Subject: Overhead gantry for tire stacks, ten plants a year

Hello,

We run tire depots and are refitting ten halls a year. Forklifts crush tires and need wide aisles, so we want an overhead gantry that stores, sorts and picks stacks standing on the floor.

The tires are up to 740 mm across, on 14 to 20 inch rims. A stack is up to 2 m high and weighs up to 360 kg. Stacks stand on an 850 mm square grid, and the centres cover at least 35 x 7 m. A carried stack must pass over standing ones. Three stacks must be able to move at once. If an outer handling unit fails, its neighbour should still reach three quarters of its places. One unit should fetch a stack, set it down 15 m away and be back within 40 s.

Each hall gives 52 x 13.5 m of floor, a 300 mm concrete slab and 6.6 m of clear height. Trucks 2.5 m high must pass under the long sides in most places. Please include a powered conveyor at each end, with its carrying surface 500 mm above the floor to meet our lines. Our lifting gear on site takes 2.5 t.

The halls are dry, at 5 to 35 °C, with rubber dust. Supply is 400 V three-phase. A power cut, or the failure of one brake or one hoisting element, must not drop a stack. EN 60204-1 applies, and EN 620 for the conveyors.

We aim at €700,000 a plant, without the fence and control cabinet. We know that you are a steel fabricator and machine shop, that your saw takes 6 m at most, and that you can cut only straight gear teeth. We won't pay for casting patterns or moulds.

Regards,
Head of depot engineering

## Design

**What a 2 m stack asks of the lift**

The gripper must reach the lowest tire on the floor, then carry the stack over its neighbours. That takes 2.5 m of stroke. At the top, a stack of 205 mm wide tires hangs about 2.46 m above the floor, which leaves 0.46 m over a 2 m stack.

The moving masses are estimates: payload 360 kg, slide with arm and gripper 237, mast 295, carriage 445, girder with rails 1,950 and each end truck 320. One loaded bridge is about 3.9 t. With the carriage at one side, that truck presses on its runway with about 25 kN.

**Three bridges on one pair of runways**

One fast bridge can't move three stacks at once. Three separate gantries would need more columns and leave gaps between their fields. Three bridges on shared runways, with overlapping ranges, do both jobs. The left bridge faces the left end and the other two face right, so the outer grippers reach both conveyors.

A girder standing on top of the trucks would sit about 245 mm higher. I hang it between the runways and save that headroom.

**Runways cut to the saw**

Each runway is 40.96 m long, in five sections of 5,994 mm and two of 5,495. They are S355 box section, 203 x 254 x 9.5, with bolted and dowelled splices. Over the longest bay of 5.6 m, 25 kN in the middle gives 35 kN m / 589 cm³ = 59 MPa and about 6 mm of sag. Two bridges side by side stay below twice that. A V of two tension rods braces each runway lengthwise.

The girder is a closed box of 8 mm webs and 9.5 mm flanges, 629 mm high. The load hangs 815 mm in front of its middle, and an open I-beam would twist under that. Carriage and own weight give 62 kN m / 2,576 cm³ = 24 MPa. Each plate is two lengths of 5,250, butt welded at mid-span.

**Rails and racks for 41 m**

Profile rails over this length would be a large bought item. The price aim decides for hardened C45 flats, 88 x 20, which we make ourselves, with bought cam followers in milled blocks. The near truck guides the bridge sideways. The far truck has no edge rollers and floats, so span errors don't jam it. Felt wipers keep rubber dust off the tracks.

Driven toothed belts would need a separate loop for each bridge, 25 to 35 m long. One fixed rack on each runway serves all three. The teeth are straight, module 4, in lengths of 159 teeth, and the rail screws follow the same pitch.

**Travel and cross drives**

Each pinion has a servo motor and a 6.2:1 worm stage: 18 N m x 6.2 x 0.9 / 0.042 m = 2.4 kN rated. Two pinions accelerate a bridge at 4.8 kN / 3.9 t = 1.2 m/s². One accelerates the 1.34 t carriage at 1.8 m/s². At 2.5 and 3 m/s the motors turn at about 3,520 and 4,230 rpm, below their 4,500.

Worm sets are bought, because we can't grind the worm or cut the throated wheel. The aluminium housings are milled from solid. That suits 120 units a year without a pattern.

**A telescope under the roof**

A single mast with the same guides would rise to at least 6.46 m before any end stop, almost the whole clear height. Its foot would hang to 0.56 m between the stacks. I use two stages. The mast moves 1.25 m, and belts double this at the slide. Its top reaches 5.98 m and its foot comes down only to 1.75 m.

Doubling also doubles the force. The rack needs (2 x 597 + 295) kg x 9.81 = 14.6 kN. The 55 N m motor and 15.3:1 worm stage give 17.7 kN rated and 32 kN peak. At 0.75 m/s the motor turns at 2,615 rpm, below its 2,800.

Two belts share the slide's 5.9 kN, and each has its own clamps. A plunger switch on each reports slack. The motor brake holds 60 x 15.3 / 0.042 = 21.9 kN, and a separate brake on a mast rail holds 25 kN.

**Gripping from inside**

Clamps outside the stack would have to work in the 110 mm between neighbours and would squeeze the tires. Four fingers go down the bore instead, and their lips catch under the lowest tire's upper bead. Closed, the lips fit a 330 mm bore. The fingers open to 620 mm.

Parallel links keep the fingers upright. A Tr20 x 4 screw lifts a pull tube that spreads them. Its nut moves twice as far as the fingers rise, so the payload loads it with 3.5 / 2 = 1.8 kN, against 8 kN rated. The thread locks itself without power.

The arm sets the gripper beside the mast, 405 mm out and 460 mm along. The mast therefore dips into the gap between four stacks.

**Making ten plants a year**

Frames are sawn stock sections and laser-cut plates, welded with MAG. Rail seats are ground, and guide pads need facing after welding. Shafts, covers and idlers are turned. Motors, bearings, belts, energy chains and sensors are bought.

**Cables for three moving bridges**

Three gliding chains share two lanes beside the near runway. Each motor has its own cable. The thickest is 18 mm and bends at 150 mm, or 8.3 diameters. A second chain runs along each girder, and a hanging hose feeds the gripper.

**Assembly and service**

Columns are levelled on screws, anchored and grouted. Runway sections follow, then rails, racks and troughs. Trucks go on their blocks and the girder is bolted between them. Carriage, mast, slide, belts and gripper are next, and the conveyors come last. Eccentric rollers set the guides, jack screws tension the belts, and the gear units unbolt whole.

**Check against the brief**

- Payload 360 kg: the drives have the force, as worked above. The lift pinion's teeth, 36 mm wide under 14.6 kN, and its rack must still be worked out for bending and pitting. Mast, arm and fingers are to be load tested.
- Tires of 14 to 20 inch: met by the fingers and the stack lasers. The outer laser looks down 280 mm from the gripper's middle, just outside a 20 inch bead at 20 x 25.4 / 2 = 254 mm. At 325 mm it would miss 20 inch tires under 650 mm across.
- 740 mm tires on the 850 mm grid: to be tested. Only 6 mm is left between a mast rail and a neighbouring stack, so stacks must stand straight and be set down accurately. If lean, set-down error and mast sway add up to more, the mast must be narrowed. The drawn stacks stand 856 x 830 mm apart and must be moved to 850 x 850.
- Carrying over 2 m stacks: met, with 0.46 m to spare for 205 mm wide tires.
- Field: met, 39.8 x 8.3 m.
- Three stacks at once: met, each of the three bridges has its own drives, lift and gripper.
- Neighbour's cover: met once the failed bridge has been moved to its end. The middle one then reaches 89% of the left range and 93% of the right, but neither outer pick point. How a dead bridge with its brakes set gets there is still open.
- 40 s cycle: about 31 s from two 15 m runs, four full lifts and two grips; to be tested.
- Floor and height: met, 46.1 x 11.9 m and 5.98 m.
- Slab: the column anchors go about 210 mm into its 300. Their pull-out under braking and buffer loads isn't shown and must be calculated.
- Way for trucks: met, 2.84 m under the runways outside the braced bays.
- Conveyors: 500 mm high, met. Their side guides stand 803.5 mm apart and leave 31 mm on each side of a 740 mm tire, about five times the 6 mm left in the field. At 743.5 mm they would leave only 3.5 mm in all. Setting a tire down between them is to be tested: the largest set-down error, still to be measured, must stay below 31 mm.
- Site lifts: met, the girder is heaviest at about 1.95 t.
- No dropped stack: met for a power cut and for one failed brake. An emergency stop on one belt, and the rail brake catching the mast after a break in the gear train, are to be tested. The encoder sits on the motor, so how that break is sensed must be settled first. Missed in the grip: it hangs on a single screw, nut, pull tube and M16 nose screw, and a break in any of them would drop the stack. Before release, a second device must hold the fingers open on its own, tested with the screw disconnected.
- Supply: met, all motors run on 400 V. Dust and heat: to be tested.
- Standards: EN 60204-1 and EN 620 to be tested, with the cabinet's circuits and the conveyors' guards and stops checked before release.
- Price: not costed; parts and shop hours must be added up against the €700,000. Flat rails, sawn stock and milled housings serve it.

The grip's second device isn't in the model yet. It has to hold the nose itself against the payload's 1.8 kN and the weight of the fingers. How it grips, where it fits between the links and how it lets go are still to be worked out.

Two more points stay open. The lift gear may warm by about 50 K, an estimate to be tested. The guide pads must be faced on weldments that don't fit our mill, so that work still needs a machine.

design.py (build123d, millimetres) builds the pieces and their assembly, and ends with product, the parts list, where each made piece names the folder of its shop programs. Its other words: bodies: what moves as one, the first standing still; joins: how the copies of a body hold; joints: a tree, each at 0 in the pose drawn; loops: pins that close a linkage; couples: gears, screws, belts and cables; cables: drawn only; order: each copy with the way it comes from, and how far; show: about six seconds of the product at work; stands: false if it is held, hung or bolted down; mounted: what a wall, door or bench holds; carries: the load of its use; yearly: how many are made in a year; spec: the ratings, loads, sizes and flows of such a product; drives: what moves each axis; tools: tool points with their payload. Part 1 of 5:

FILE: design.py
"""Overhead area gantry for tire stacks: three bridges, each with carriage, telescopic lift and bore gripper, on two runways."""
import math
from collections import defaultdict
from contextlib import contextmanager
from types import SimpleNamespace

from build123d import *


X, Y, Z = Vector(1, 0, 0), Vector(0, 1, 0), Vector(0, 0, 1)
UP, DOWN = (Align.CENTER, Align.CENTER, Align.MIN), (Align.CENTER, Align.CENTER, Align.MAX)
PITCH = {5: 0.8, 6: 1, 8: 1.25, 10: 1.5, 12: 1.75, 16: 2, 20: 2.5}  # ISO 261 coarse threads
CLEAR = {5: 5.5, 6: 6.6, 8: 9, 10: 11, 12: 13.5, 16: 17.5, 20: 22}  # ISO 273 clearance holes
T2, T3, T5, T6, T10, T13, T19, T25 = 2.5, 3.42, 4.76, 6.35, 9.53, 12.7, 19.05, 25.4  # sheet and plate
VENT = 6.5  # in closed tubes
BREAK, LEAD_IN = 0.5, 1  # on every turned edge; on a bore that takes an O-ring
EDGE_BREAK, HOLD_DOWN = 0.4, 5  # the chamfer that the programs cut round the large plates; the holes by which they are screwed down for it
OVERRUN = 24  # from the end of a runway's or a girder's range to its buffer; the limit switch trips half way
PAD_T, FACED = 7, 0.4  # the pads under all guides are milled to this after welding; this much is ground off welded flanges
SLIP, EASY, TIGHT, PRESS = 0.04, 0.1, 0.012, 0.03  # play of a small and a large spigot; on a bearing seat, k6; off a bearing bore, N7

# Flat rails, racks and roller blocks, the same on all three axes
MODULE, PRESSURE, HOB_TIP = 4, 20, 0.35
RACK_PITCH = math.pi * MODULE
RACK_W, RACK_H, RACK_L, RACK_HOLE = 37.5, 37.8, 159 * RACK_PITCH, 14  # the holes lie RACK_HOLE from its back
RAIL_PITCH, END_SCREW = RACK_L / 4, 62  # rails, racks and beams are multiples of this long; a screw stands on each side of every place where they may end
RAIL_W, RAIL_T, RAIL_L, RAIL_HOLE, RAIL_CHAMFER = 88, 20, 10 * RAIL_PITCH, 72, 1.5  # the holes lie RAIL_HOLE from the running edge
SEAT_T = 15.4
SEAT, SEAT_BACK = dict(type="angle", w=57.15, h=25.4, wall=SEAT_T), RAIL_W + SEAT_T  # a drawn profile; the rail's back edge bears on its shoulder
RACK_LINE = RACK_H - MODULE - RACK_HOLE  # from the holes to the pitch line
PINION_TEETH, PINION_W, FELT_TEETH, FELT_W, BACKLASH = 21, 36, 18, 30, 0.2
PINION_R, FELT_R = PINION_TEETH * MODULE / 2, FELT_TEETH * MODULE / 2
ROLLER_D, ROLLER_W, ROLLER_LIP, STUD_D, STUD_PITCH, STUD_L, STUD_PLAIN = 52, 24, 0.8, 20, 1.5, 40, 21  # cam follower NUKR52
COLLAR_D, COLLAR_L, ECCENTRIC, COLLAR_WALL, NUT_ROOM = 24, 18, 1, 20, 44  # NUKRE52: its eccentric collar sets each block to its rail
ROLLER_PLAY, ROLLER_X = 0.02, 30
FACE_ROLLER, EDGE_ROLLER = (RAIL_T + ROLLER_D) / 2 + ROLLER_PLAY, ROLLER_D / 2 + ROLLER_PLAY
BLOCK_L, BLOCK_W, BLOCK_GAP, BLOCK_BASE, BLOCK_TIP, BLOCK_SCREWS = 150, 60, 2, 72, 62, 110
BLOCK_MID, BLOCK_R, BLOCK_THREAD = BLOCK_GAP + BLOCK_W / 2, 6, 26
BLOCK_PAD, BLOCK_TOP = dict(type="rect", w=63.5, h=PAD_T), BLOCK_BASE - PAD_T
MAST_BLOCK_L, MAST_BLOCK_SCREWS = 176, 146
POCKET_D, POCKET_TOP = 58, ROLLER_W / 2 + ROLLER_LIP
WIPER_T, WIPER_GAP, WIPER_SCREWS = 12, 0.5, [(46, 0)]
RACK_MID = (RAIL_T + RACK_W) / 2  # of a rack that lies on its rail
PLATE_TO_RACK = BLOCK_BASE - RACK_MID
FELT_STUD, FELT_STUD_L = 16, 20

# Columns
LONG, SHORT = 12 * RAIL_PITCH, 11 * RAIL_PITCH
SECTIONS = [LONG, LONG, SHORT, LONG, SHORT, LONG, LONG]  # of a runway; none longer than the saw takes
RUNWAY_L, SPAN, OVERHANG, BAY = sum(SECTIONS), 11000, 1900, 5500
NEAR_COLUMNS = [OVERHANG, *(6650 + k * BAY for k in range(6)), RUNWAY_L - OVERHANG]
FAR_COLUMNS = [OVERHANG, 5300, 10900, 16500, 19650, 25200, 25200 + BAY, 35600, RUNWAY_L - OVERHANG]
BRACED_BAY = 5
COLUMN, COLUMN_L = dict(type="box", w=203.2, h=203.2, wall=9.525, r=19), 2770
GROUT, ANCHOR_D, LEVEL_AT, LEVEL_SCREW = 30, 24, 210, 70  # anchors and levelling screws
FOOT, ANCHOR_AT = 640, 285
FLARE_BASE, FLARE_H = 500, 745
FLARE_IN = (FLARE_BASE - COLUMN["w"]) / 2
HEAD_L, HEAD_W, HEAD_BOLTS = 360, 230, (290, 90)
SADDLE = dict(type="rect", w=152.4, h=25.4)
FOOT_TOP = GROUT + T25
RUNWAY_LOW = FOOT_TOP + COLUMN_L + T19 + SADDLE["h"]
LUG_W, LUG_H, LUG_PIN = 110, 90, 55
BRACE_TOP, BRACE_LOW, BRACE_D, BRACE_FORK = 410, 120, 20, 44  # from the column; from the middle of the bay
BRACE_PLATE, BRACE_ANCHORS = (440, 260), [(0, -85), (0, 85)]
BRACE_L = math.hypot(BAY / 2 - BRACE_TOP - BRACE_LOW, RUNWAY_LOW - FOOT_TOP - 2 * LUG_PIN)

# Runways
RUNWAY = dict(type="box", w=203.2, h=254, wall=9.525, r=19)
RUNWAY_TOP = RUNWAY_LOW + RUNWAY["h"]
RAIL_Z, RAIL_EDGE, RAIL_START = RUNWAY_TOP + SEAT_T + RAIL_T / 2, 140, RAIL_PITCH
RACK_SEAT, LEDGE, RACK_Y = dict(type="rect", w=15.875, h=76.2), dict(type="rect", w=12.7, h=50.4), 20  # the rack stands on the ledge
X_RACK_Z = RUNWAY_TOP + LEDGE["h"] + RACK_HOLE
X_PINION_Z = X_RACK_Z + RACK_LINE + PINION_R
SPLICE_T, SPLICE_W, SPLICE_EAR, SPLICE_Y, SPLICE_Z, SPLICE_DOWEL = T25 - FACED, 336, 190, 135, (40, 150), 16
SKID, SKID_L, SKID_PAIR, SKIDS = dict(type="rect", w=50.8, h=25.4), 160, 500, 15  # pairs of feet under each runway, on which its sections are machined and shipped
BUFFER, BUFFER_Y, BUFFER_Z, STOP_W = 80, 175, RAIL_Z + 55, 440
RANGE_D, RANGE_Z, RANGE_OUT = 30, 72, 10  # a laser above a buffer measures the way to the next bridge or end stop
TROUGH = dict(type="channel", w=304.8, h=101.6, wall=T2)
DIVIDER = dict(type="channel", w=19.05, h=95.25, wall=T2)  # keeps the two lanes apart
TROUGH_L, TROUGH_Y, TROUGHS, TROUGH_SCREW = 4520, -380, 9, 20
TROUGH_HOLES = (TROUGH_SCREW - TROUGH_L / 2, TROUGH_SCREW, TROUGH_L / 2 - TROUGH_SCREW)
GLIDE_BAR, GLIDE_SCREWS, GLIDE_SCREW_Z = dict(type="channel", w=139.7, h=44.45, wall=T5), (-1900, 100, 2100), 22  # carries a chain beyond its feed
GLIDE_HOLE, GLIDE_SCREW_L, GLIDE_WASHER_D, GLIDE_WASHER_T = 8.5, 10, 18, 1.6  # wide holes under large washers take up 2.5 of error in the screws' pitch
SOCKET_D, SOCKETS = 24, [(x, y) for x in (115, 160) for y in (-38, 0, 38)]  # the supply plugs in from under the trough
BRACKET, BRACKET_L = dict(type="box", w=76.2, h=38.1, wall=6.35, r=9), 440
TROUGH_Z = RUNWAY_LOW + 20 + BRACKET["h"]

# Energy chains
CHAIN_W, CHAIN_H, CHAIN_WALL, CHAIN_R, CHAIN_LINK = 138, 45, 4, 150, 80
CHAIN_SAG, CHAIN_EASE = 16, 400  # the upper run sinks at this angle, and levels out on this radius
CHAIN_TAB, CHAIN_SCREW, CHAIN_SCREWS, CHAIN_EAR = 90, 70, 96, 60
TURN_OUT, TURN_UP = 115, 170  # beyond a chain's moving end its cables turn back over it
CHAIN_RIDE = CHAIN_H + 1
LANE = (TROUGH["w"] - 2 * T2 + DIVIDER["w"]) / 4  # each lane from the trough's middle
X_CHAIN_Z = TROUGH_Z + T2 + CHAIN_H / 2

# Bridges. On a bridge x counts from the middle of its trucks toward the gripper.
X_END = 1160  # the nearest that a bridge comes to a runway's end
BRIDGES = [
    SimpleNamespace(n=1, x=7450, hand=-1, reach=(X_END, 26000), y=5760, bore=405, lane=1, bend=3450, feed=3),
    SimpleNamespace(n=2, x=16910, hand=1, reach=(2700, 37950), y=5760, bore=620, lane=-1, bend=8680, feed=5),
    SimpleNamespace(n=3, x=33570, hand=1, reach=(15000, round(RUNWAY_L) - X_END), y=5760, bore=620, lane=1, bend=37320, feed=6),
]  # each chain is fed at the start of the trough with the number feed
LEFT, MIDDLE, RIGHT = BRIDGES
GIRDER_HALF, GIRDER_Z, GIRDER_FRONT, GIRDER_W = 5250, 3310, -100, 290  # butt welded at mid-span
GIRDER_X, GIRDER_END = GIRDER_FRONT - GIRDER_W / 2, SPAN / 2 - GIRDER_HALF
WEB, FLANGE = dict(type="rect", w=609.6, h=7.938), dict(type="rect", w=279.4, h=9.525)  # the corner welds lie on the webs' edges, clear of the seats
GIRDER_H = WEB["w"] + 2 * FLANGE["h"]
GIRDER_TOP, GIRDER_LOW = GIRDER_Z + GIRDER_H / 2, GIRDER_Z - GIRDER_H / 2
DIAPHRAGMS, DIAPHRAGM_PITCH = 6, 1500
END_PLATE, END_T, END_BOLTS = (425, 630), T19 - FACED, [(x, z) for x in (-183, 183) for z in (-220, -90, 90, 220)]
Y_EDGE, Y_REACH = 345, (980, 9240)  # all rollers stay on the rails with either buffer pressed flat
Y_RAIL_X = GIRDER_FRONT + SEAT_T + RAIL_T / 2
TRAY, TRAY_L, TRAY_X, TRAY_SCREW = dict(type="channel", w=146.05, h=101.6, wall=T2), 4960, -290, 200
GLIDE, GLIDE_L = dict(type="channel", w=120.65, h=44.45, wall=T2), 4700  # carries the chain over its feed cables
CONDUIT, CONDUIT_X, CONDUIT_Z = dict(type="tube", d=38.1, wall=2), -40, 2850
HANGERS, HANGER_PITCH, HANGER_X, HANGER_W = 7, 1640, -190, 60
GROMMET_D, GROMMET_L = CONDUIT["d"] - 2 * CONDUIT["wall"], 24
CAM, CAM_L = dict(type="rect", w=38.1, h=38.1), 80
Y_STOP_L, Y_STOP_H, Y_STOP_ROOT, Y_STOP_Z = 160, 110, 230, 110  # the cross motor passes under it
STRIKER = dict(type="rect", w=88.9, h=T13)  # meets the buffer's whole face

# End trucks; y counts from the runway toward the other one
WHEELBASE, DECK_BACK, DECK_FRONT = 970, -580, 720
DECK_Z, DECK_HALF = RAIL_Z + BLOCK_BASE, GIRDER_END - 2 * END_T
DECK_TOP = DECK_Z + T19
FLOAT = 4  # the far truck's blocks stand this much further from their rails
X_PINION, NOTCH, NOTCH_Y = 210, (55, 340), -28
SPINE, SPINE_Y, SPINE_BACK, SPINE_FRONT = dict(type="box", w=76.2, h=152.4, wall=9.525, r=19), -87, -600, 1040
GUSSET_L, GUSSET_H = DECK_HALF - SPINE_Y - SPINE["w"] / 2, 370  # the gussets tie the cheek to the spine
X_SWITCH = (round(X_END - RAIL_START - OVERRUN / 2), 105)  # it opens where the rail ends
ARM, BOX_ARM_L, CHAIN_ARM_L, ARM_ROOT = dict(type="box", w=50.8, h=50.8, wall=4.763, r=8), 330, 490, -45
BOX_ARM = {**ARM, "wall": 6.35, "r": 10}
BOX_AT = (-70, -265, DECK_TOP + SPINE["h"] + ARM["h"])
POST_W, POST_LOW, POST_X = 150, X_CHAIN_Z + CHAIN_RIDE + 35, (WHEELBASE - ARM["w"]) / 2 - T19  # the chain ends POST_X from the truck's middle
POST_WINDOW = (116, 30)

# Terminal boxes and cables
BOX_L, BOX_W, BOX_H, BOX_WALL, BOX_SCREWS = 300, 200, 120, 2, (230, 170)
INLET_Y, INLET_PITCH, INLET_ROWS, GLAND_Z, PORT_Z, GLAND_L, SEAL_WASHER = -35, 26, 48, 80, 28, 20, (6.7, 11, 1)
TERMINALS_W, TERMINALS_Z, TERMINAL_SCREWS, MODULE_Y, MODULE_W, MODULE_SCREWS = 100, 60, 210, 55, 60, 180
SIGNAL_D, MOTOR_D, LIFT_D, GRIP_D, SENSOR_D, HOSE_D = 12, 14, 18, 10, 5, 70  # the thickest cable in a chain bends at 8.3 diameters
BUNDLE_D = GRIP_D + 2 * SENSOR_D + 1  # the three cables in the hose, side by side
GLAND_FLATS = {SENSOR_D: 15, GRIP_D: 24, SIGNAL_D: 24, MOTOR_D: 29, LIFT_D: 36, BUNDLE_D: 36}  # M12, M20, M25 and M32 to EN 62444
CHAIN_CABLES = dict(signal=(-48, SIGNAL_D), far=(-30, MOTOR_D), lift=(-9, LIFT_D), cross=(12, MOTOR_D), near=(31, MOTOR_D), grip=(48, GRIP_D))
BRIDGE_INLETS = {name: d for name, (_, d) in CHAIN_CABLES.items()}
CARRIAGE_INLETS = dict(hose=BUNDLE_D, grip=GRIP_D, cross=MOTOR_D, lift=LIFT_D, signal=SIGNAL_D)
BRIDGE_GLANDS = dict(signal=(-122, SIGNAL_D), lift=(-78, LIFT_D), cross=(-32, MOTOR_D), grip=(6, GRIP_D), earth=(36, SENSOR_D), far=(68, MOTOR_D), near=(112, MOTOR_D))
CARRIAGE_GLANDS = dict(lift=(-50, LIFT_D), earth=(92, SENSOR_D), cross=(125, MOTOR_D))
BRIDGE_PORTS = dict(rear=-50, switch=24, front=50)  # the sensors' glands, in a lower row
CARRIAGE_PORTS = dict(high=-65, clamp=-39, switch=-13, far_belt=13, near_belt=39, low=65, laser=117)
BRIDGE_EARTH = (BOX_AT[0] + BRIDGE_GLANDS["earth"][0], 60)
SENSOR_L, SENSOR_THREAD, SENSOR_GAP = 90, 84, 4
X_SWITCH_Z, Y_SWITCH_X = RAIL_Z + RAIL_T / 2 + SENSOR_GAP, GIRDER_FRONT + CAM["w"] + SENSOR_GAP

# Worm gear units by centre distance: 60 for X and Y
SMALL = SimpleNamespace(
    a=60, module=2.5, teeth=31, starts=5, worm_d=38, worm_l=50, worm_neck=22, rim=24, hub=(54, 44), chamber=100, screw=6, cover_screws=4, screw_l=(20, 25),
    thick=90, half=66, seat_play=2, nose=108, bolt=10, bolt_x=(-54, 96), bolt_y=54, bolt_l=110, cover=128, cover_pcd=114, worm_pcd=62, worm_cover=76, barrel=88,
    bearing=("32008", 40, 68, 19, 14.5), worm_bearing=("30303", 17, 47, 15.25, 12), worm_seat=42, seal=(45, 62, 8), worm_seal=(16, 30, 7),
    key=(12, 8, 40, 5), worm_key=(5, 5, 20, 3), clip=(37.5, 1.75, 1.85), coupling=(56, 80, 24), lantern=106, felt=100, shims=(55, 37),
    motor=142, motor_l=320, spigot=130, motor_pcd=165, motor_screw=10, motor_shaft=(32, 58), rated=18, peak=40, efficiency=0.9, plug=-Z)
LARGE = SimpleNamespace(
    a=120, module=4, teeth=46, starts=3, worm_d=56, worm_l=80, worm_neck=47, rim=40, hub=(90, 100), chamber=204, screw=8, cover_screws=6, screw_l=(25, 30),
    thick=200, half=122, seat_play=0.5, nose=190, bolt=12, bolt_x=(-104, 177), bolt_y=104, bolt_l=220, cover=240, cover_pcd=222, worm_pcd=106, worm_cover=124, barrel=138,
    bearing=("30312", 60, 130, 33.5, 26), worm_bearing=("31308", 40, 90, 25.25, 17), worm_seat=78, seal=(70, 90, 10), worm_seal=(35, 52, 7),
    key=(18, 11, 80, 7), worm_key=(10, 8, 28, 5), clip=(57, 2, 2.15), coupling=(80, 100, 32), lantern=136, felt=170, shims=(105, 70),
    motor=190, motor_l=440, spigot=180, motor_pcd=215, motor_screw=12, motor_shaft=(38, 80), rated=55, peak=100, efficiency=0.88, plug=X)
COVER_T, LANTERN_FLOOR, MOTOR_FLANGE, COUPLING_AT, OIL_PLUG, HOUSING_R, KEY_HOLE = 10, 12, 16, 22, 14, 4, 14
CORD, GROOVE_W, GROOVE_DEEP, GROOVE_AT = 2, 3, 1.5, 3  # O-rings, squeezed 25%; the groove's middle from its flange
SHIM = 0.5  # DIN 988, chosen at assembly to set each pair of taper bearings

# Carriage; y counts from the mast's middle, heights from the girder's
PLATE_BACK = Y_RAIL_X + BLOCK_BASE
PLATE_FRONT = PLATE_BACK + T19
PLATE_NEAR, PLATE_FAR, PLATE_HALF = -420, 950, 420
Y_BLOCKS = (PLATE_NEAR + BLOCK_L / 2, PLATE_FAR - BLOCK_L / 2)
Z_EDGE, Z_BLOCKS = 275, (-160, 560)
Z_SCREWS = Z_EDGE - RAIL_HOLE
Y_PINION = (650, RAIL_HOLE - Y_EDGE + RACK_LINE + PINION_R)
Z_PINION = (RACK_LINE + PINION_R - Z_SCREWS, 610)
PLATE_WINDOWS = [(425, 70, 100, 230), (-290, 180, 130, 320), (0, -200, 400, 270), (730, 150, 300, 280), (130, 520, 180, 170)]  # y, z, wide, high
PLATE_RIB = dict(type="rect", w=T13, h=76.2)  # one across each upper roller block keeps it square to its rail
NEAR_RIB, FAR_RIB = SimpleNamespace(y=-372, z=125, long=1070), SimpleNamespace(y=900, z=190, long=440)
PLATE_RIB_X = PLATE_FRONT + PLATE_RIB["h"] / 2
Y_RANGE = Vector(PLATE_RIB_X, FAR_RIB.y + PLATE_RIB["w"] / 2 + RANGE_OUT, 30)  # a laser in the far rib measures the way to the far truck's spine
CARRIAGE_BOX, Y_SWITCH = (650, 590), (520, 215)
CARRIAGE_EARTH = (CARRIAGE_BOX[0] + CARRIAGE_GLANDS["earth"][0], 330)
HOSE_Y, HOSE_Z, HOSE_ARM_L, HOSE_FLANGE, HOSE_LOOP = -345, 760, 380, 50, 2320
HOSE_THREAD = 25  # M25 x 1.5, EN 60423
Y_POST, Y_BEND, Y_CHAIN_Z = -400, 2420, GIRDER_TOP + T2 + CHAIN_H / 2
DRIVER_Z = Y_CHAIN_Z + CHAIN_RIDE + CHAIN_EAR - GIRDER_Z
DUCT, DUCT_L, DUCT_X, DUCT_Z = dict(type="channel", w=114.3, h=31.75, wall=T2), 900, -365, 670  # from the chain's end to the box

# Mast; heights from its lower end
MAST_Z, MAST_L, MAST_REACH = 1770, 2980, (-20, 1230)  # at its highest the fingers clear a stack of 2000 on a conveyor
MAST_TUBE = dict(type="box", w=50.8, h=101.6, wall=4.763, r=8)
Z_RAIL_X = PLATE_FRONT + BLOCK_BASE
MAST_X = Z_RAIL_X + RAIL_T / 2 + SEAT_T + MAST_TUBE["h"] / 2
MAST_INSIDE, WEB_GAP = 2 * Z_SCREWS - MAST_TUBE["w"], 69.85
WINDOW, WINDOWS, WINDOW_PITCH = (280, 220), 8, 372
WINDOW_Z = [MAST_L / 2 + (k - (WINDOWS - 1) / 2) * WINDOW_PITCH for k in range(WINDOWS)]
LIFT_PITCH = 16 * RACK_PITCH  # of the screws
LIFT_RAIL_L, LIFT_RACK_L, MAST_STOP_L = 12 * LIFT_PITCH, 8 * LIFT_PITCH, 2 * LIFT_PITCH
RACK_STOP, RACK_STOP_L = dict(type="rect", w=25.4, h=101.6), SEAT_T + RAIL_T + RACK_W  # takes the thrust of the rack and of the upper stop
MAST_STOP, BUFFER_LUG = dict(type="rect", w=38.1, h=44.45), dict(type="rect", w=50.8, h=50.8)
LIFT_BUFFER, LIFT_BUFFER_L, LIFT_BUFFER_STROKE, LIFT_BUFFER_X = 45, 150, 30, 28  # shock absorbers; at the end of their stroke the fingers still clear the floor
LIFT_STOP_Z = MAST_Z + sum(MAST_REACH) / 2 + LIFT_RAIL_L / 2 - GIRDER_Z
LIFT_SWITCH, LIFT_SWITCH_Y = BUFFER_LUG["h"] / 2 + LIFT_BUFFER_L, Z_SCREWS + MAST_STOP["w"] / 2 + SENSOR_GAP  # each trips as its stop meets the absorber
IDLER_D, IDLER_W, IDLER_RIM, IDLER_BEARING = 128, 62, 144, (30, 62, 16)
AXLE_D, AXLE_SHOULDER, AXLE_H = 25, 33, 108
IDLER_ANGLE, IDLER_ANGLE_L, IDLER_SCREWS, IDLER_FOOT = dict(type="angle", w=44.45, h=139.7, wall=12.7), 64, 40, 29
SHELF, BELT_TAKE_UP = dict(type="rect", w=WEB_GAP, h=31.75), 8  # jack screws hold the lower idlers this far off their shelf
BELT_W, BELT_T, BELT_Y = 50, 8, 95  # two AT20 belts with steel cords; either holds the load alone
BELTS, BELT_OUT = [("near", -1), ("far", 1)], IDLER_D / 2 + BELT_T
BELT_SWITCH_L, BELT_SWITCH_Z = 110, 360  # a plunger on each belt's loaded run; it opens when that goes slack
CLAMP_W, CLAMP_L, CLAMP_T, CLAMP_SCREWS = 95.25, 240, 12, (66, 160)  # twelve teeth in every clamp
CARRIAGE_CLAMP, SLIDE_CLAMPS = WINDOW_Z[4], WINDOW_Z[1:3]  # the middle of each belt, and its two ends
GUIDE_SEAT = dict(type="rect", w=31.75, h=12.3)
GUIDE_L, GUIDE_Z, GUIDE_W, GUIDE_T, GUIDE_H, GUIDE_SCREWS = 2160, 1450, 23, 22, 40, 35  # profile rail, size 25
GUIDE_PITCH = 120  # every second screw
SLIDE_STOP, SLIDE_STOP_L = dict(type="rect", w=31.75, h=76.2), 50  # keeps the slide on its rails
GUIDE_X = MAST_X + MAST_TUBE["h"] / 2 + GUIDE_SEAT["h"]

# Slide and gripper; heights from the gripper's flange
PAYLOAD = 360  # kg, in tires of up to 740 across
GRIP_X, GRIP_Y, GRIP_Z, ARM_ANGLE = 570, 460, 2400, 55  # the mast dips into the gap between four stacks
SLIDE_BACK = GUIDE_X + GUIDE_H + PAD_T
SLIDE_W, SLIDE_BLOCKS, SLIDE_PAD = 490, (-150, 590), dict(type="rect", w=50.8, h=PAD_T)
ANCHOR, SLIDE_ANCHOR = (dict(type="channel", w=CLAMP_W, h=round(gap - BELT_OUT, 2), wall=9.525) for gap in (MAST_X - PLATE_FRONT, SLIDE_BACK - MAST_X))
JIB, JIB_TIP, JIB_SLOPE = dict(type="box", w=203.2, h=508, wall=6.35, r=13), 250, 45
JIB_RIM = 0.2  # the least radius on the edges of its open tip
JIB_REACH = (GRIP_X - SLIDE_BACK - T13) / math.cos(math.radians(ARM_ANGLE))
JIB_HOSE, JIB_EARTH, JIB_BORE = (-430, -40), (-160, -60), 24
JIB_LASERS = [(-276, 48), (-235, 68)]  # the outer sees tires over 560 across, the inner those with bores under 490; both look past the fingers
GRIP_FLANGE, GRIP_DOWELS, DOWEL_HOLE = 250, [(-100, 0), (100, 0)], 10.1
GRIP_SCREWS = [(i * a, j * b) for a, b in ((100, 55), (55, 100)) for i in (-1, 1) for j in (-1, 1)]
SPINDLE_MOTOR, SPINDLE_MOTOR_L, SPINDLE_SCREWS, SPINDLE_D, SPINDLE_L, SPINDLE_LEAD = 130, 260, 102.5, 20, 355, 4
STEM, STEM_L = dict(type="box", w=76.2, h=76.2, wall=4.763, r=8), 1690
STEM_CORNER = (STEM["w"] / 2 - STEM["r"]) * math.sqrt(2) + STEM["r"]
STEM_GUSSET_W, STEM_GUSSET_L, STEM_GUSSET_TOE, PIN_WAY = 100, 1000, 10, 36  # one on each corner, between the fingers
FINGER, FINGER_L, FINGER_TOP, FINGER_PIN = dict(type="channel", w=53.975, h=50.8, wall=T6), 2020, 100, 27  # pins FINGER_PIN from its back
FORK, FORK_L, FORK_Z, LINK_GAP, PUSH_GAP = {**FINGER, "h": 41.275}, 50, -70, 1580, 60
FORK_R = STEM["w"] / 2 + FINGER_PIN
LINK, LINK_L, LINK_END, PIN_D, BUSH_D, BUSH_L = dict(type="rect", w=25.4, h=38.1), 260, 15, 12, 16, 40
LIP, BORES = 25, (270, 620)  # the fingers' circle, closed and open; closed, the lips pass a bore of 330
LEAD_H, LEAD_ANGLE = 32, 30  # the wedge under each lip that leads it into a bore
PULL, PULL_L, PLUG_L = dict(type="tube", d=38.1, wall=6.35), 1835, 35
NOSE, NOSE_L = dict(type="rect", w=76.2, h=76.2), 70
NUT_FLANGE, NUT_T, NUT_PCD, GUIDE_BUSH_PCD = 60, 12, 49, 62

# Conveyors and tires
CONVEYORS, PICK = [(-860, 2750, 1), (40470, 2880, -1)], 1750  # place, and the way to the pick point, where two lasers measure the tire
CONVEYOR_L, CONVEYOR_W, DRUM_Z, DRUM_X, LEG_PITCH, TIE_PITCH = 4800, 740, 420, 2300, 1180, 1080
SIDE, SIDE_L = dict(type="channel", w=152.4, h=50.8, wall=T6), 4450
DRUM, DRUM_L, DRUM_DISC, DRUM_HUB = dict(type="tube", d=152.4, wall=4.763), 660, 15, 25
DRUM_SHAFT, DRUM_BORE, DRUM_SHAFT_Y, DRUM_PIN, DRUM_PINS = 25, 25.03, (-413, 545), 8, (-343, 343, 533)
NIP_GUARD, NIP_GAP = dict(type="rect", w=T6, h=139.7), 5  # fills the belt's loop before each drum, EN 620
STATION, STATION_H, STATION_X, STATION_SCREWS = 68, 53, 300, [(-20, -27), (20, 27)]  # emergency stop
BAND_W, BAND_T, BED_L, BED_W = 690, 4, 2190, DRUM_L
RIB_W, RIB_H, RIB_PLAY = 6, 4, 0.5  # K6 ribs under the belt's edges guide it on drums and bed
LEG_L, LEG_FOOT, LEG_ANCHOR, LEG_TIE_Z = DRUM_Z - SIDE["w"] / 2 - T10, (90, 140), 50, 200
FENCE, FENCE_POST, FENCE_POST_L = dict(type="rect", w=6.35, h=38.1), dict(type="rect", w=12.7, h=25.4), 110
FENCE_Y = CONVEYOR_W / 2 + SIDE["h"] - FENCE_POST["w"]  # the posts' inner faces; a tire of 740 has 31 to spare beside each guide
UNIT_BOLTS, GRUB_Z, GEARMOTOR_Y, GEARMOTOR_SCREWS = 99, 31, 430, (-115, -88)
UNIT_EAR, UNIT_T, TAKE_UP = 15.5, 11, 24  # the bearings slide in slots to tension and track the belt
JACK, JACK_L, JACK_Y, JACK_SCREW = dict(type="rect", w=25.4, h=15.875), 35, 9, 60
TIRE_D, TIRE_W, TIRE_BORE, BEAD, STACK = 700, 205, 406, 31, 8
GRID_X, GRID_Y, GRID_DX, GRID_DY = 6950, 7130, 856, 830
STACKS = {0: (0, 1, 2, 3), 1: (0, 2, 3), 2: (1, 3), 5: (0, 1), 6: (0, 1, 2, 3), 11: (0, 1), 12: (0, 1), 17: (0, 1, 2, 3), 18: (1, 2), 21: (3,), 22: (2, 3),
          23: (2, 3), 24: (3,), 27: (0, 1, 2), 30: (0,), 31: (0, 1), 34: (1, 2), 35: (0, 1, 2, 3), 36: (0, 1, 2, 3), 37: (1, 2)}  # grid column: rows


# ---------------------------------------------------------------- sketches and features that many pieces share

def grid(dx, dy):
    return [(i * dx / 2, j * dy / 2) for i in (-1, 1) for j in (-1, 1)]


def row(pitch, count):
    return [(k - (round(count) - 1) / 2) * pitch for k in range(round(count))]


def rail_screws(length):
    return [x + dx for x in row(RAIL_PITCH, length / RAIL_PITCH) for dx in row(RAIL_PITCH - 2 * END_SCREW, 2)]


def mast_screws(length):
    return row(LIFT_PITCH, length / LIFT_PITCH)


def staggered(inlets):
    """The places of the glands in a box's floor."""
    return {name: (x, INLET_Y + INLET_ROWS / 2 * (-1) ** k) for k, (name, x) in enumerate(zip(inlets, row(INLET_PITCH, len(inlets))))}


def polar(r, angle):
    return r * math.cos(angle), r * math.sin(angle)


def ring(pcd, count):
    return [polar(pcd / 2, (k + 0.5) * math.tau / count) for k in range(count)]


def section(s):
    """A stock section on the YZ plane, w along Y and h along Z."""
    with BuildSketch(Plane.YZ) as sketch:
        if s["type"] == "rect":
            Rectangle(s["w"], s["h"])
        elif s["type"] == "box":
            RectangleRounded(s["w"], s["h"], s["r"])
            RectangleRounded(s["w"] - 2 * s["wall"], s["h"] - 2 * s["wall"], s["r"] - s["wall"], mode=Mode.SUBTRACT)
        elif s["type"] == "tube":
            Circle(s["d"] / 2)
            Circle(s["d"] / 2 - s["wall"], mode=Mode.SUBTRACT)
        elif s["type"] == "channel":
            Rectangle(s["w"], s["h"], align=(Align.CENTER, Align.MIN))
            with Locations((0, s["wall"])):
                Rectangle(s["w"] - 2 * s["wall"], s["h"], align=(Align.CENTER, Align.MIN), mode=Mode.SUBTRACT)
        else:
            Rectangle(s["w"], s["wall"], align=Align.MIN)
            Rectangle(s["wall"], s["h"], align=Align.MIN)
    return sketch.sketch


def outline(points, radius=0, plane=Plane.XY):
    """A polygon with its corners rounded."""
    if sum(a[0] * b[1] - a[1] * b[0] for a, b in zip(points, points[1:] + points[:1])) < 0:
        points = points[::-1]
    with BuildSketch(plane) as sketch:
        Polygon(*points, align=None)
        if radius:
            fillet(sketch.vertices(), radius)
    return sketch.sketch


def both_sides(half):
    return half + [(-x, y) for x, y in reversed(half)]


def contour(steps, side=1):
    """(r, z) along turned steps (diameter, length) from z = 0, with a lead-in on each free edge. side: 1 outside, -1 in a bore."""
    points, z = [], 0
    for k, (d, length) in enumerate(steps):
        r = d / 2
        free = [d > 0 and (j in (-1, len(steps)) or side * (d - steps[j][0]) > 0) for j in (k - 1, k + 1)]
        size = [BREAK if j in (-1, len(steps)) else min(BREAK, abs(d - steps[j][0]) * 0.3) for j in (k - 1, k + 1)]
        points += [(r - side * size[0], z), (r, z + size[0])] if free[0] else [(r, z)]
        z += length
        points += [(r, z - size[1]), (r - side * size[1], z)] if free[1] else [(r, z)]
    return points


def turned(outside, inside=()):
    """Half the section of a turned piece, to revolve about Z."""
    rim = contour(outside)
    bore = contour(inside or [(0, rim[-1][1])], -1)
    return outline(rim + bore[::-1], plane=Plane.XZ)


def holes(d, points, plane=Plane.XY, depth=None):
    with Locations(*[plane * Pos(*p) for p in points]):
        Hole(d / 2, depth)


def tapped(d, depth, points, plane):
    """Blind tapped holes into the face on that plane, drilled three pitches deeper."""
    core, low = (d - PITCH[d]) / 2, depth + 3 * PITCH[d]
    with BuildPart(mode=Mode.PRIVATE) as hole:
        revolve(outline([(0, 0), (d / 2, 0), (d / 2, -depth), (core, -depth), (core, -low), (0, -low - 0.6 * core)], plane=Plane.XZ), Axis.Z)
    with Locations(*[plane * Pos(*p) for p in points]):
        add(hole.part, mode=Mode.SUBTRACT)


def keyway(key, shaft, z):
    """A DIN 6885 A keyway on the +X side of a shaft along Z."""
    with BuildSketch(Plane((shaft / 2 - key[3], 0, z), x_dir=Z, z_dir=X), mode=Mode.PRIVATE) as slot:
        SlotOverall(key[2], key[0])
    extrude(slot.sketch, key[1], mode=Mode.SUBTRACT)


def ring_groove(d, z):
    """An O-ring's groove in a spigot that fits the bore d."""
    revolve(outline([(d / 2 + r, z + dz) for r, dz in both_sides([(GROOVE_DEEP, -GROOVE_W / 2), (GROOVE_DEEP, GROOVE_W / 2)])], plane=Plane.XZ), Axis.Z, mode=Mode.SUBTRACT)


def keyway_top(key, shaft):
    """From the axis to the roof of the hub's keyway."""
    return shaft / 2 + key[1] - key[3] + 0.3


def gear_face(module, teeth, backlash):
    """The section of a hobbed involute gear with a tooth on +X."""
    r, pressure = module * teeth / 2, math.radians(PRESSURE)
    half, corner = math.pi / 2 / teeth - backlash / 2 / r, HOB_TIP * module
    sunk = 1.25 * module - corner
    flank = []  # radius and angle from the tooth's middle
    for slope in (math.pi / 2, 0.9, 0.55, pressure):  # the root's fillet, as the hob's corner leaves it
        depth = sunk + corner * math.sin(slope)
        rolled = half + (sunk * math.tan(pressure) + corner / math.cos(pressure) + sunk / math.tan(slope)) / r
        flank.append((math.hypot(r - depth, depth / math.tan(slope)), rolled - math.atan2(depth / math.tan(slope), r - depth)))
    for q in (r - module / 3, r + module / 3, r + module):
        roll = math.acos(r * math.cos(pressure) / q)
        flank.append((q, half + math.tan(pressure) - pressure - math.tan(roll) + roll))
    edges, step, (root, foot), (tip, land) = [], math.tau / teeth, flank[0], flank[-1]
    for at in (k * step for k in range(teeth)):
        edges += [Edge.make_spline([Vector(*polar(q, at + side * angle)) for q, angle in flank]) for side in (-1, 1)]
        edges.append(Edge.make_three_point_arc(*(polar(tip, at + angle) for angle in (-land, 0, land))))
        edges.append(Edge.make_three_point_arc(*(polar(root, at + angle) for angle in (foot, step / 2, step - foot))))
    return Face(Wire(edges))


# ---------------------------------------------------------------- columns and runways

def make_column():
    with BuildPart() as column:
        extrude(section(COLUMN), COLUMN_L / 2, both=True)
    return column.part


def make_foot_plate():
    with BuildPart() as plate:
        with BuildSketch():
            RectangleRounded(FOOT, FOOT, 15)
        extrude(amount=T25 / 2, both=True)
        holes(ANCHOR_D + 4, grid(2 * ANCHOR_AT, 2 * ANCHOR_AT) + [(0, 0)])  # anchors and vent
        holes(20, grid(2 * LEVEL_AT, 2 * ANCHOR_AT))
        holes(6, [(ANCHOR_AT, 0)])  # earth
    return plate.part


def make_flare_plate():
    with BuildPart() as plate:
        extrude(outline(both_sides([(FLARE_BASE / 2, 0), (COLUMN["w"] / 2, math.hypot(FLARE_H, FLARE_IN))])), T6 / 2, both=True)
    return plate.part


def make_head_plate():
    with BuildPart() as plate:
        with BuildSketch():
            RectangleRounded(HEAD_L, HEAD_W, 12)
        extrude(amount=T19 / 2, both=True)
        holes(CLEAR[20], grid(*HEAD_BOLTS))
    return plate.part


def make_saddle():
    with BuildPart() as saddle:
        extrude(section(SADDLE), HEAD_L / 2, both=True)
        holes(20, grid(*HEAD_BOLTS))
    return saddle.part


def make_runway_tube(length=LONG):
    with BuildPart() as tube:
        extrude(section(RUNWAY), length / 2 - SPLICE_T, both=True)
    return tube.part


def make_short_runway_tube():
    return make_runway_tube(SHORT)


def make_runway_skid():
    with BuildPart() as skid:
        extrude(section(SKID), SKID_L / 2, both=True)
    return skid.part


def make_rail_seat(length=LONG, screws=rail_screws):
    with BuildPart() as seat:
        extrude(section(SEAT), length / 2 - SPLICE_T, both=True)
        holes(10, [(x, SEAT_BACK - RAIL_HOLE) for x in screws(length)])
    return seat.part


def make_short_rail_seat():
    return make_rail_seat(SHORT)


def make_girder_seat():
    return make_rail_seat(RAIL_L)


def make_mast_seat():
    return make_rail_seat(LIFT_RAIL_L, mast_screws)


def make_rack_seat(length=LONG):
    with BuildPart() as seat:
        extrude(section(RACK_SEAT), length / 2 - SPLICE_T, both=True)
        holes(10, [(x, X_RACK_Z - RUNWAY_TOP - RACK_SEAT["h"] / 2) for x in rail_screws(length)], Plane.XZ)
    return seat.part


def make_short_rack_seat():
    return make_rack_seat(SHORT)


def make_rack_ledge(length=LONG):
    with BuildPart() as ledge:
        extrude(section(LEDGE), length / 2 - SPLICE_T, both=True)
    return ledge.part


def make_short_rack_ledge():
    return make_rack_ledge(SHORT)


def splice_holes():
    """One ear is drilled and the other tapped, so that two like flanges bolt together face to face."""
    holes(CLEAR[20], [(SPLICE_Y, z) for z in SPLICE_Z])
    holes(20, [(-SPLICE_Y, z) for z in SPLICE_Z])


def make_splice_flange():
    with BuildPart() as flange:
        extrude(outline(both_sides([(SPLICE_W / 2, 0), (SPLICE_W / 2, SPLICE_EAR), (RUNWAY["w"] / 2 + 6, SPLICE_EAR), (RUNWAY["w"] / 2 + 6, RUNWAY["h"] + 6)]), 10), SPLICE_T / 2, both=True)
        splice_holes()
        holes(SPLICE_DOWEL, both_sides([(SPLICE_Y, sum(SPLICE_Z) / 2)]))
        holes(CLEAR[20], [(0, RUNWAY["h"] / 2)])  # vent
    return flange.part


def make_end_stop():
    ear = BUFFER_Z - RUNWAY_LOW
    with BuildPart() as stop:
        extrude(outline(both_sides([(SPLICE_W / 2, 0), (SPLICE_W / 2, SPLICE_EAR), (BUFFER_Y + 28, ear - 30), (BUFFER_Y + 28, ear + RANGE_Z + 25), (BUFFER_Y - 28, ear + RANGE_Z + 25), (RUNWAY["w"] / 2 - 10, RUNWAY["h"])]), 12), T25 / 2, both=True)
        splice_holes()
        holes(12, both_sides([(BUFFER_Y, ear)]))
    return stop.part


def make_brace_lug():
    with BuildPart() as lug:
        with BuildSketch() as shape:
            Polygon(*both_sides([(LUG_W / 2, 0), (LUG_W / 4, LUG_H)]), align=None)
            fillet(shape.vertices().group_by(Axis.Y)[-1], 25)
        extrude(amount=T13 / 2, both=True)
        holes(BRACE_D + 0.3, [(0, LUG_PIN)])
    return lug.part


def make_brace_plate():
    with BuildPart() as plate:
        with BuildSketch():
            RectangleRounded(*BRACE_PLATE, 12)
        extrude(amount=T25 / 2, both=True)
        holes(ANCHOR_D + 4, BRACE_ANCHORS)
    return plate.part


def make_flat_rail(length=RAIL_L, screws=rail_screws):
    """The running edge lies on y = 0. The screws float in plain holes, without counterbores"""
    with BuildPart() as rail:
        Box(length, RAIL_W, RAIL_T, align=(Align.CENTER, Align.MAX, Align.CENTER))
        chamfer(rail.edges().group_by(Axis.Z)[0].sort_by(Axis.Y)[0], RAIL_CHAMFER)
        holes(CLEAR[10], [(x, -RAIL_HOLE) for x in screws(length)])
    return rail.part


def make_mast_rail():
    return make_flat_rail(LIFT_RAIL_L, mast_screws)


def make_rack(length=RACK_L, screws=rail_screws):
    """The pitch line lies on z = 0; each end stands in the middle of a gap."""
    flank = math.tan(math.radians(PRESSURE))
    tooth = both_sides([(RACK_PITCH / 4 + 1.25 * MODULE * flank, -1.25 * MODULE), (RACK_PITCH / 4 - MODULE * flank, MODULE)])[::-1]
    teeth = [(middle + x, z) for middle in row(RACK_PITCH, length / RACK_PITCH) for x, z in tooth]
    with BuildPart() as rack:
        extrude(outline(teeth + both_sides([(length / 2, -1.25 * MODULE), (length / 2, MODULE - RACK_H)]), plane=Plane.XZ.offset(-RACK_W / 2)), RACK_W)
        holes(CLEAR[10], [(x, -RACK_LINE) for x in screws(length)], Plane.XZ)
    return rack.part


def make_lift_rack():
    return make_rack(LIFT_RACK_L, mast_screws)


def make_trough_bracket():
    with BuildPart() as bracket:
        extrude(section(BRACKET), BRACKET_L / 2, both=True)
        holes(6, [(-TROUGH_Y - RUNWAY["w"] / 2 - BRACKET_L / 2, y) for y in row(2 * TROUGH_SCREW, 2)], Plane.XY.offset(BRACKET["h"] / 2), 10)
    return bracket.part


def make_trough(feed=False):
    with BuildPart() as trough:
        extrude(section(TROUGH), TROUGH_L / 2 - 1, both=True)
        holes(CLEAR[6], [(x, 0) for x in TROUGH_HOLES])
        for side in (-1, 1):
            holes(GLIDE_HOLE, [(side * x, T2 + GLIDE_SCREW_Z) for x in GLIDE_SCREWS], Plane.XZ.offset(-side * TROUGH["w"] / 2), 10)
        for end, lane in grid(2, 2 * LANE) * feed:  # a chain's fixed end and its connector fit at either end of either lane
            holes(CLEAR[6], [(end * (TROUGH_L / 2 - CHAIN_SCREW), lane + y) for y in row(CHAIN_SCREWS, 2)])
            holes(SOCKET_D + 1, [(end * (TROUGH_L / 2 - x), lane + y) for x, y in SOCKETS])
    return trough.part


def make_feed_trough():
    return make_trough(feed=True)


def make_glide_bar():
    with BuildPart() as bar:
        extrude(section(GLIDE_BAR), TROUGH_L / 2 - 1, both=True)
        holes(6, [(x, GLIDE_BAR["h"] - GLIDE_SCREW_Z) for x in GLIDE_SCREWS], Plane.XZ.offset(GLIDE_BAR["w"] / 2), 10)
    return bar.part


def make_lane_divider():
    with BuildPart() as divider:
        extrude(section(DIVIDER), TROUGH_L / 2 - 1, both=True)
        holes(CLEAR[6], [(x, 0) for x in TROUGH_HOLES])
    return divider.part


def make_roller_block(long=BLOCK_L, through=False):
    """The rail's running edge lies on the X axis; the block is screwed to its pad at z = BLOCK_TOP."""
    with BuildPart() as block:
        with BuildSketch(Plane.XY.offset(-BLOCK_TIP)):
            with Locations((0, BLOCK_MID)):
                RectangleRounded(long, BLOCK_W, BLOCK_R)
        extrude(amount=BLOCK_TIP + BLOCK_TOP)
        with Locations((ROLLER_X, EDGE_ROLLER, POCKET_TOP)):  # room for the edge roller
            Cylinder(POCKET_D / 2, BLOCK_TIP + POCKET_TOP, align=DOWN, mode=Mode.SUBTRACT)
            Box(POCKET_D, POCKET_D, BLOCK_TIP + POCKET_TOP, align=(Align.CENTER, Align.MAX, Align.MAX), mode=Mode.SUBTRACT)
        holes(STUD_D, [(ROLLER_X, EDGE_ROLLER)])
        holes(STUD_D, [(-ROLLER_X, FACE_ROLLER)], Plane.XZ)
        with Locations(Plane((-ROLLER_X, BLOCK_GAP + BLOCK_W, -FACE_ROLLER), z_dir=Y)):  # eccentric roller and its nut
            CounterBoreHole(COLLAR_D / 2, NUT_ROOM / 2, BLOCK_W - COLLAR_WALL)
        if through:
            holes(CLEAR[16], [(x, BLOCK_MID) for x in row(MAST_BLOCK_SCREWS, 2)])
        else:
            tapped(16, BLOCK_THREAD, [(x, BLOCK_MID) for x in row(BLOCK_SCREWS, 2)], Plane.XY.offset(BLOCK_TOP))
        for end in (-1, 1):
            tapped(5, 11, WIPER_SCREWS, Plane((end * long / 2, 0, 0), x_dir=Y, z_dir=X * end))
    return block.part


def make_mast_block():
    """Screwed on from the front, since the girder stands behind its plate."""
    return make_roller_block(MAST_BLOCK_L, through=True)


def make_block_pad(long=BLOCK_L, screws=BLOCK_SCREWS):
    with BuildPart() as pad:
        extrude(section(BLOCK_PAD), long / 2, both=True)
        holes(CLEAR[16], [(x, 0) for x in row(screws, 2)])
    return pad.part


def make_mast_block_pad():
    return make_block_pad(MAST_BLOCK_L, MAST_BLOCK_SCREWS)


# ---------------------------------------------------------------- worm gear units

def gear_bolts(g):
    return [(x, y) for x in g.bolt_x for y in (-g.bolt_y, g.bolt_y)]


def oil_ports(g):
    """One in each narrow face: whichever is on top takes the breather, the lowest drains, and those at the sides mark the level."""
    return [(-X * g.half, -X), (X * g.nose, X), (-Y * g.half, -Y), (Y * g.half, Y)]


def thread_depths(g):
    """Of the screws for the output covers, and of those round the worm."""
    return g.screw_l[0] - COVER_T + 2, g.screw_l[1] - LANTERN_FLOOR + 2


def bearing_back(g):
    return g.hub[1] / 2 + g.bearing[3]


def worm_back(g):
    return g.worm_seat + g.worm_bearing[3]


def worm_spigot(g):
    return g.half - worm_back(g)


def pinion_out(g):
    """From the housing's middle to the pinion's."""
    return g.thick / 2 + T19 + PLATE_TO_RACK


def worm_key_at(g):
    return g.half + COUPLING_AT + g.coupling[2] / 2


def make_gear_housing(g=SMALL):
    """The output runs along Z, the worm along Y."""
    with BuildPart() as housing:
        with BuildSketch():
            with Locations(((g.nose - g.half) / 2, 0)):
                RectangleRounded(g.nose + g.half, 2 * g.half, HOUSING_R)
        extrude(amount=g.thick / 2, both=True)
        holes(g.chamber, [(0, 0)])
        holes(g.worm_bearing[2], [(g.a, 0)], Plane.XZ)
        chamfer([edge for edge in housing.edges().filter_by(GeomType.CIRCLE) if edge.radius > 20], LEAD_IN)
        holes(CLEAR[g.bolt], gear_bolts(g))
        for at, out in oil_ports(g):
            holes(OIL_PLUG, [(0, 0)], Plane(at, z_dir=out), 30)
        for side in (-1, 1):
            tapped(g.screw, thread_depths(g)[0], ring(g.cover_pcd, g.cover_screws), Plane((0, 0, side * g.thick / 2), x_dir=X, z_dir=Z * side))
            tapped(g.screw, thread_depths(g)[1], ring(g.worm_pcd, 4), Plane((g.a, side * g.half, 0), x_dir=X, z_dir=Y * side))
    return housing.part


def make_worm(g):
    """The ground worm of a bought set, its thread drawn as its pitch cylinder"""
    seat, neck = g.worm_bearing[1] + TIGHT, (g.worm_neck, g.worm_seat - g.worm_l / 2)
    with BuildPart() as worm:
        revolve(turned([(seat, g.worm_bearing[3]), neck, (g.worm_d, g.worm_l), neck, (seat, g.worm_bearing[3] + 2),
                        (g.worm_seal[0], g.half + COUPLING_AT + g.coupling[2] - worm_back(g) - 2)]), Axis.Z)
        keyway(g.worm_key, g.worm_seal[0], worm_back(g) + worm_key_at(g))
    return worm.part


def make_worm_wheel(g):
    """The bronze wheel of that set. Its throat wraps the worm, so the teeth meet along lines; they are not drawn"""
    hub = g.hub[0], (g.hub[1] - g.rim) / 2
    with BuildPart() as wheel:
        revolve(turned([hub, (2 * g.a - g.worm_d + 3 * g.module, g.rim), hub], [(g.bearing[1] - PRESS, g.hub[1])]), Axis.Z)
        with Locations((0, 0, g.hub[1] / 2)):
            Torus(g.a, g.worm_d / 2 + EASY, mode=Mode.SUBTRACT)
        Box(keyway_top(g.key, g.bearing[1]), g.key[0], g.hub[1], align=(Align.MIN, Align.CENTER, Align.MIN), mode=Mode.SUBTRACT)
    return wheel.part


def shaft_steps(g):
    """Pinion, seal land, then the seat of bearings and wheel."""
    return [(2 * (PINION_R + MODULE) - 0.1, PINION_W), (g.seal[0], pinion_out(g) - PINION_W / 2 - bearing_back(g)), (g.bearing[1] + TIGHT, 2 * bearing_back(g) + 6)]


def make_pinion_shaft(g=SMALL):
    middle = PINION_W / 2 + pinion_out(g)
    with BuildPart() as shaft:
        revolve(turned(shaft_steps(g)), Axis.Z)
        with BuildSketch():  # tooth gaps
            Circle(PINION_R + 2 * MODULE)
            add(gear_face(MODULE, PINION_TEETH, BACKLASH), mode=Mode.SUBTRACT)
        extrude(amount=PINION_W, mode=Mode.SUBTRACT)
        with BuildSketch(Plane.XZ):  # circlip groove, DIN 471
            with Locations((g.clip[0] / 2, middle + bearing_back(g))):
                Rectangle(5, g.clip[2], align=Align.MIN)
        revolve(axis=Axis.Z, mode=Mode.SUBTRACT)
        keyway(g.key, g.bearing[1], middle)
    return shaft.part


def cover_steps(g, shut):
    """Outside and bore of an output cover, from its outer face."""
    spigot, shoulder = g.thick / 2 - g.hub[1] / 2 - 3, COVER_T + g.thick / 2 - bearing_back(g) - SHIM * shut
    bore = [(0, 6), (g.seal[1], shoulder - 6)] if shut else [(g.seal[1], shoulder)]
    return [(g.cover, COVER_T), (g.chamber - EASY, spigot)], bore + [(g.bearing[2] - PRESS, COVER_T + spigot - shoulder)]


def make_output_cover(g=SMALL, shut=False):
    with BuildPart() as cover:
        revolve(turned(*cover_steps(g, shut)), Axis.Z)
        ring_groove(g.chamber, COVER_T + GROOVE_AT)
        holes(CLEAR[g.screw], ring(g.cover_pcd, g.cover_screws))
    return cover.part


def make_blind_cover(g=SMALL):
    return make_output_cover(g, shut=True)


def worm_cover_steps(g):
    spigot = worm_spigot(g) - SHIM
    return [(g.worm_cover, COVER_T), (g.worm_bearing[2] - SLIP, spigot)], [(0, COVER_T + spigot - 4), (g.worm_bearing[2] - 7, 4)]


def make_worm_cover(g=SMALL):
    with BuildPart() as cover:
        revolve(turned(*worm_cover_steps(g)), Axis.Z)
        ring_groove(g.worm_bearing[2], COVER_T + GROOVE_AT)
        holes(CLEAR[g.screw], ring(g.worm_pcd, 4))
    return cover.part

def lantern_steps(g):
    spigot = worm_spigot(g)
    return ([(g.worm_bearing[2] - SLIP, spigot), (g.barrel, g.lantern - MOTOR_FLANGE), (g.motor_pcd + 2 * g.motor_screw + 2, MOTOR_FLANGE)],
            [(g.worm_bearing[2] - 7, 4), (g.worm_seal[1], g.worm_seal[2] + 1), (g.worm_seal[1] - 3, spigot + LANTERN_FLOOR - g.worm_seal[2] - 5),
             (g.worm_cover, g.lantern - LANTERN_FLOOR - 4), (g.spigot + EASY, 4)])


def make_motor_flange(g=SMALL):
    spigot = worm_spigot(g)
    with BuildPart() as flange:
        revolve(turned(*lantern_steps(g)), Axis.Z)
        ring_groove(g.worm_bearing[2], spigot - GROOVE_AT)
        Box(g.motor, g.motor, spigot + g.lantern, align=UP, mode=Mode.INTERSECT)
        holes(CLEAR[g.screw], ring(g.worm_pcd, 4))
        holes(g.motor_screw, ring(g.motor_pcd, 4))
        holes(KEY_HOLE, [(0, spigot + COUPLING_AT + z) for z in (12, g.coupling[1] - 24)], Plane.YZ.offset(g.barrel / 2), 15)  # for the coupling's key
    return flange.part


def make_lift_gear_housing():
    return make_gear_housing(LARGE)


def make_lift_pinion_shaft():
    return make_pinion_shaft(LARGE)


def make_lift_output_cover():
    return make_output_cover(LARGE)


def make_lift_blind_cover():
    return make_blind_cover(LARGE)


def make_lift_worm_cover():
    return make_worm_cover(LARGE)


def make_lift_motor_flange():
    return make_motor_flange(LARGE)


def gear_seat(g, at, worm, felt):
    """Pilot bore and tapped holes for a gear unit in a plate, and the thread for its felt pinion's axle.
    The small unit shifts on its screws to set the backlash; the large one bears in its bore, and its rack is shifted."""
    holes(g.cover + g.seat_play, [at])
    holes(g.bolt, gear_bolts(g), Plane((*at, 0), x_dir=worm, z_dir=Z))
    holes(FELT_STUD, [felt])


# ---------------------------------------------------------------- trucks and girder

def make_truck_deck(spread=0):
    with BuildPart() as deck:
        with BuildSketch():
            with Locations(((DECK_BACK + DECK_FRONT) / 2, 0)):
                RectangleRounded(DECK_FRONT - DECK_BACK, 2 * DECK_HALF, 15)
            with Locations((NOTCH[0], NOTCH_Y)):
                Rectangle(NOTCH[1] - NOTCH[0], 2 * DECK_HALF, align=Align.MIN, mode=Mode.SUBTRACT)
        extrude(amount=T19 / 2, both=True)
        holes(CLEAR[16], [(x + dx, y) for x, y in grid(WHEELBASE, 2 * (RAIL_EDGE + spread + BLOCK_MID)) for dx in row(BLOCK_SCREWS, 2)])
        if not spread:
            holes(18, [X_SWITCH])
            holes(6, [BRIDGE_EARTH])
    return deck.part


def make_far_truck_deck():
    return make_truck_deck(FLOAT)


def make_gear_bracket():
    with BuildPart() as bracket:
        with BuildSketch():
            with Locations((sum(NOTCH) / 2 - X_PINION, 0)):
                RectangleRounded(NOTCH[1] - NOTCH[0], SMALL.cover + 28, 10)
        extrude(amount=T19 / 2, both=True)
        gear_seat(SMALL, (0, 0), X, (-SMALL.felt, FELT_R - PINION_R))
    return bracket.part


def make_truck_spine():
    with BuildPart() as spine:
        extrude(section(SPINE), (SPINE_FRONT - SPINE_BACK) / 2, both=True)
        holes(VENT, [(0, 0)], Plane.XY.offset(SPINE["h"] / 2), 12)
    return spine.part


def make_bumper():
    top = DECK_TOP + SPINE["h"] + 8 - BUFFER_Z
    with BuildPart() as bumper:
        extrude(outline(both_sides([(90, 25), (130, -40), (STOP_W / 2, -40), (STOP_W / 2, RANGE_Z), (BUFFER_Y, top)]), 10), T25 / 2, both=True)
        holes(12, both_sides([(BUFFER_Y, 0)]))
        holes(RANGE_D, [(BUFFER_Y, RANGE_Z)])
    return bumper.part


def make_girder_end_plate(hole=CLEAR[16]):
    with BuildPart() as plate:
        with BuildSketch():
            RectangleRounded(*END_PLATE, 15)
        extrude(amount=END_T / 2, both=True)
        holes(hole, END_BOLTS)
        holes(22, [(0, -200)])  # vent
    return plate.part


def make_truck_cheek():
    return make_girder_end_plate(16)


def make_truck_gusset():
    corner = SPINE["r"]
    with BuildPart() as gusset:
        extrude(outline([(15, 0), (GUSSET_L - corner, 0), (GUSSET_L, corner), (GUSSET_L, SPINE["h"] - corner), (50, GUSSET_H), (0, GUSSET_H), (0, 15)]), T13 / 2, both=True)
    return gusset.part


def make_box_arm():
    with BuildPart() as arm:
        extrude(section(BOX_ARM), BOX_ARM_L / 2, both=True)
        holes(6, [(BOX_AT[1] - ARM_ROOT + BOX_ARM_L / 2 + x, 0) for x in row(BOX_SCREWS[1], 2)], Plane.XY.offset(ARM["h"] / 2), 10)
    return arm.part


def make_chain_arm():
    with BuildPart() as arm:
        extrude(section(ARM), CHAIN_ARM_L / 2, both=True)
    return arm.part


def make_chain_post():
    ride = X_CHAIN_Z + CHAIN_RIDE - POST_LOW
    with BuildPart() as post:
        with BuildSketch():
            RectangleRounded(POST_W, BOX_AT[2] - 12 - POST_LOW, 6, align=(Align.CENTER, Align.MIN))
            with Locations((0, ride + TURN_UP)):  # the cables come back through it
                RectangleRounded(*POST_WINDOW, 8, mode=Mode.SUBTRACT)
        extrude(amount=T19 / 2, both=True)
        holes(8, [(y, ride + CHAIN_EAR) for y in row(CHAIN_SCREWS, 2)])
    return post.part


def make_girder_web():
    with BuildPart() as web:
        extrude(section(WEB), GIRDER_HALF / 2, both=True)
    return web.part


def make_bottom_flange():
    with BuildPart() as flange:
        extrude(section(FLANGE), GIRDER_HALF / 2, both=True)
    return flange.part


def make_top_flange():
    with BuildPart() as flange:
        extrude(section(FLANGE), GIRDER_HALF / 2, both=True)
        holes(6, [(GIRDER_HALF / 2 - TRAY_SCREW, TRAY_X - GIRDER_X + y) for y in row(CHAIN_SCREWS, 2)])
    return flange.part


def make_diaphragm():
    with BuildPart() as plate:
        with BuildSketch() as shape:
            Rectangle(GIRDER_W - 2 * WEB["h"], WEB["w"])
            chamfer(shape.vertices(), 15)
            SlotOverall(400, 140, rotation=90, mode=Mode.SUBTRACT)
        extrude(amount=T6 / 2, both=True)
    return plate.part


def make_chain_tray():
    with BuildPart() as tray:
        extrude(section(TRAY), TRAY_L / 2 - 1, both=True)
        holes(CLEAR[6], [(TRAY_L / 2 - TRAY_SCREW, y) for y in row(CHAIN_SCREWS, 2)])
    return tray.part


def make_glide_channel():
    with BuildPart() as channel:
        extrude(section(GLIDE), GLIDE_L / 2, both=True)
    return channel.part


def make_conduit():
    with BuildPart() as tube:
        extrude(section(CONDUIT), RAIL_L / 2 - 1, both=True)
    return tube.part


def make_conduit_hanger():
    back, top, half = HANGER_X - CONDUIT_X, GIRDER_LOW - CONDUIT_Z, HANGER_W / 2
    with BuildPart() as hanger:
        with BuildSketch() as shape:
            Polygon((back - half, -half), (half, -half), (half, half), (back + half, half), (back + half, top), (back - half, top), align=None)
            fillet(shape.vertices().filter_by_position(Axis.Y, -half, half), 20)
        extrude(amount=T10 / 2, both=True)
        holes(CONDUIT["d"] + 0.3, [(0, 0)])
    return hanger.part


def make_carriage_stop():
    with BuildPart() as stop:
        with BuildSketch() as shape:
            Polygon((0, -Y_STOP_ROOT / 2), (Y_STOP_L, -Y_STOP_H / 2), (Y_STOP_L, Y_STOP_H / 2), (0, Y_STOP_ROOT / 2), align=None)
            fillet(shape.vertices().group_by(Axis.X)[-1], 30)
        extrude(amount=T19 / 2, both=True)
        holes(12, [(PLATE_BACK + T19 / 2 - GIRDER_FRONT, 0)])
    return stop.part


def make_switch_flag():
    with BuildPart() as flag:
        extrude(section(CAM), CAM_L / 2, both=True)
    return flag.part
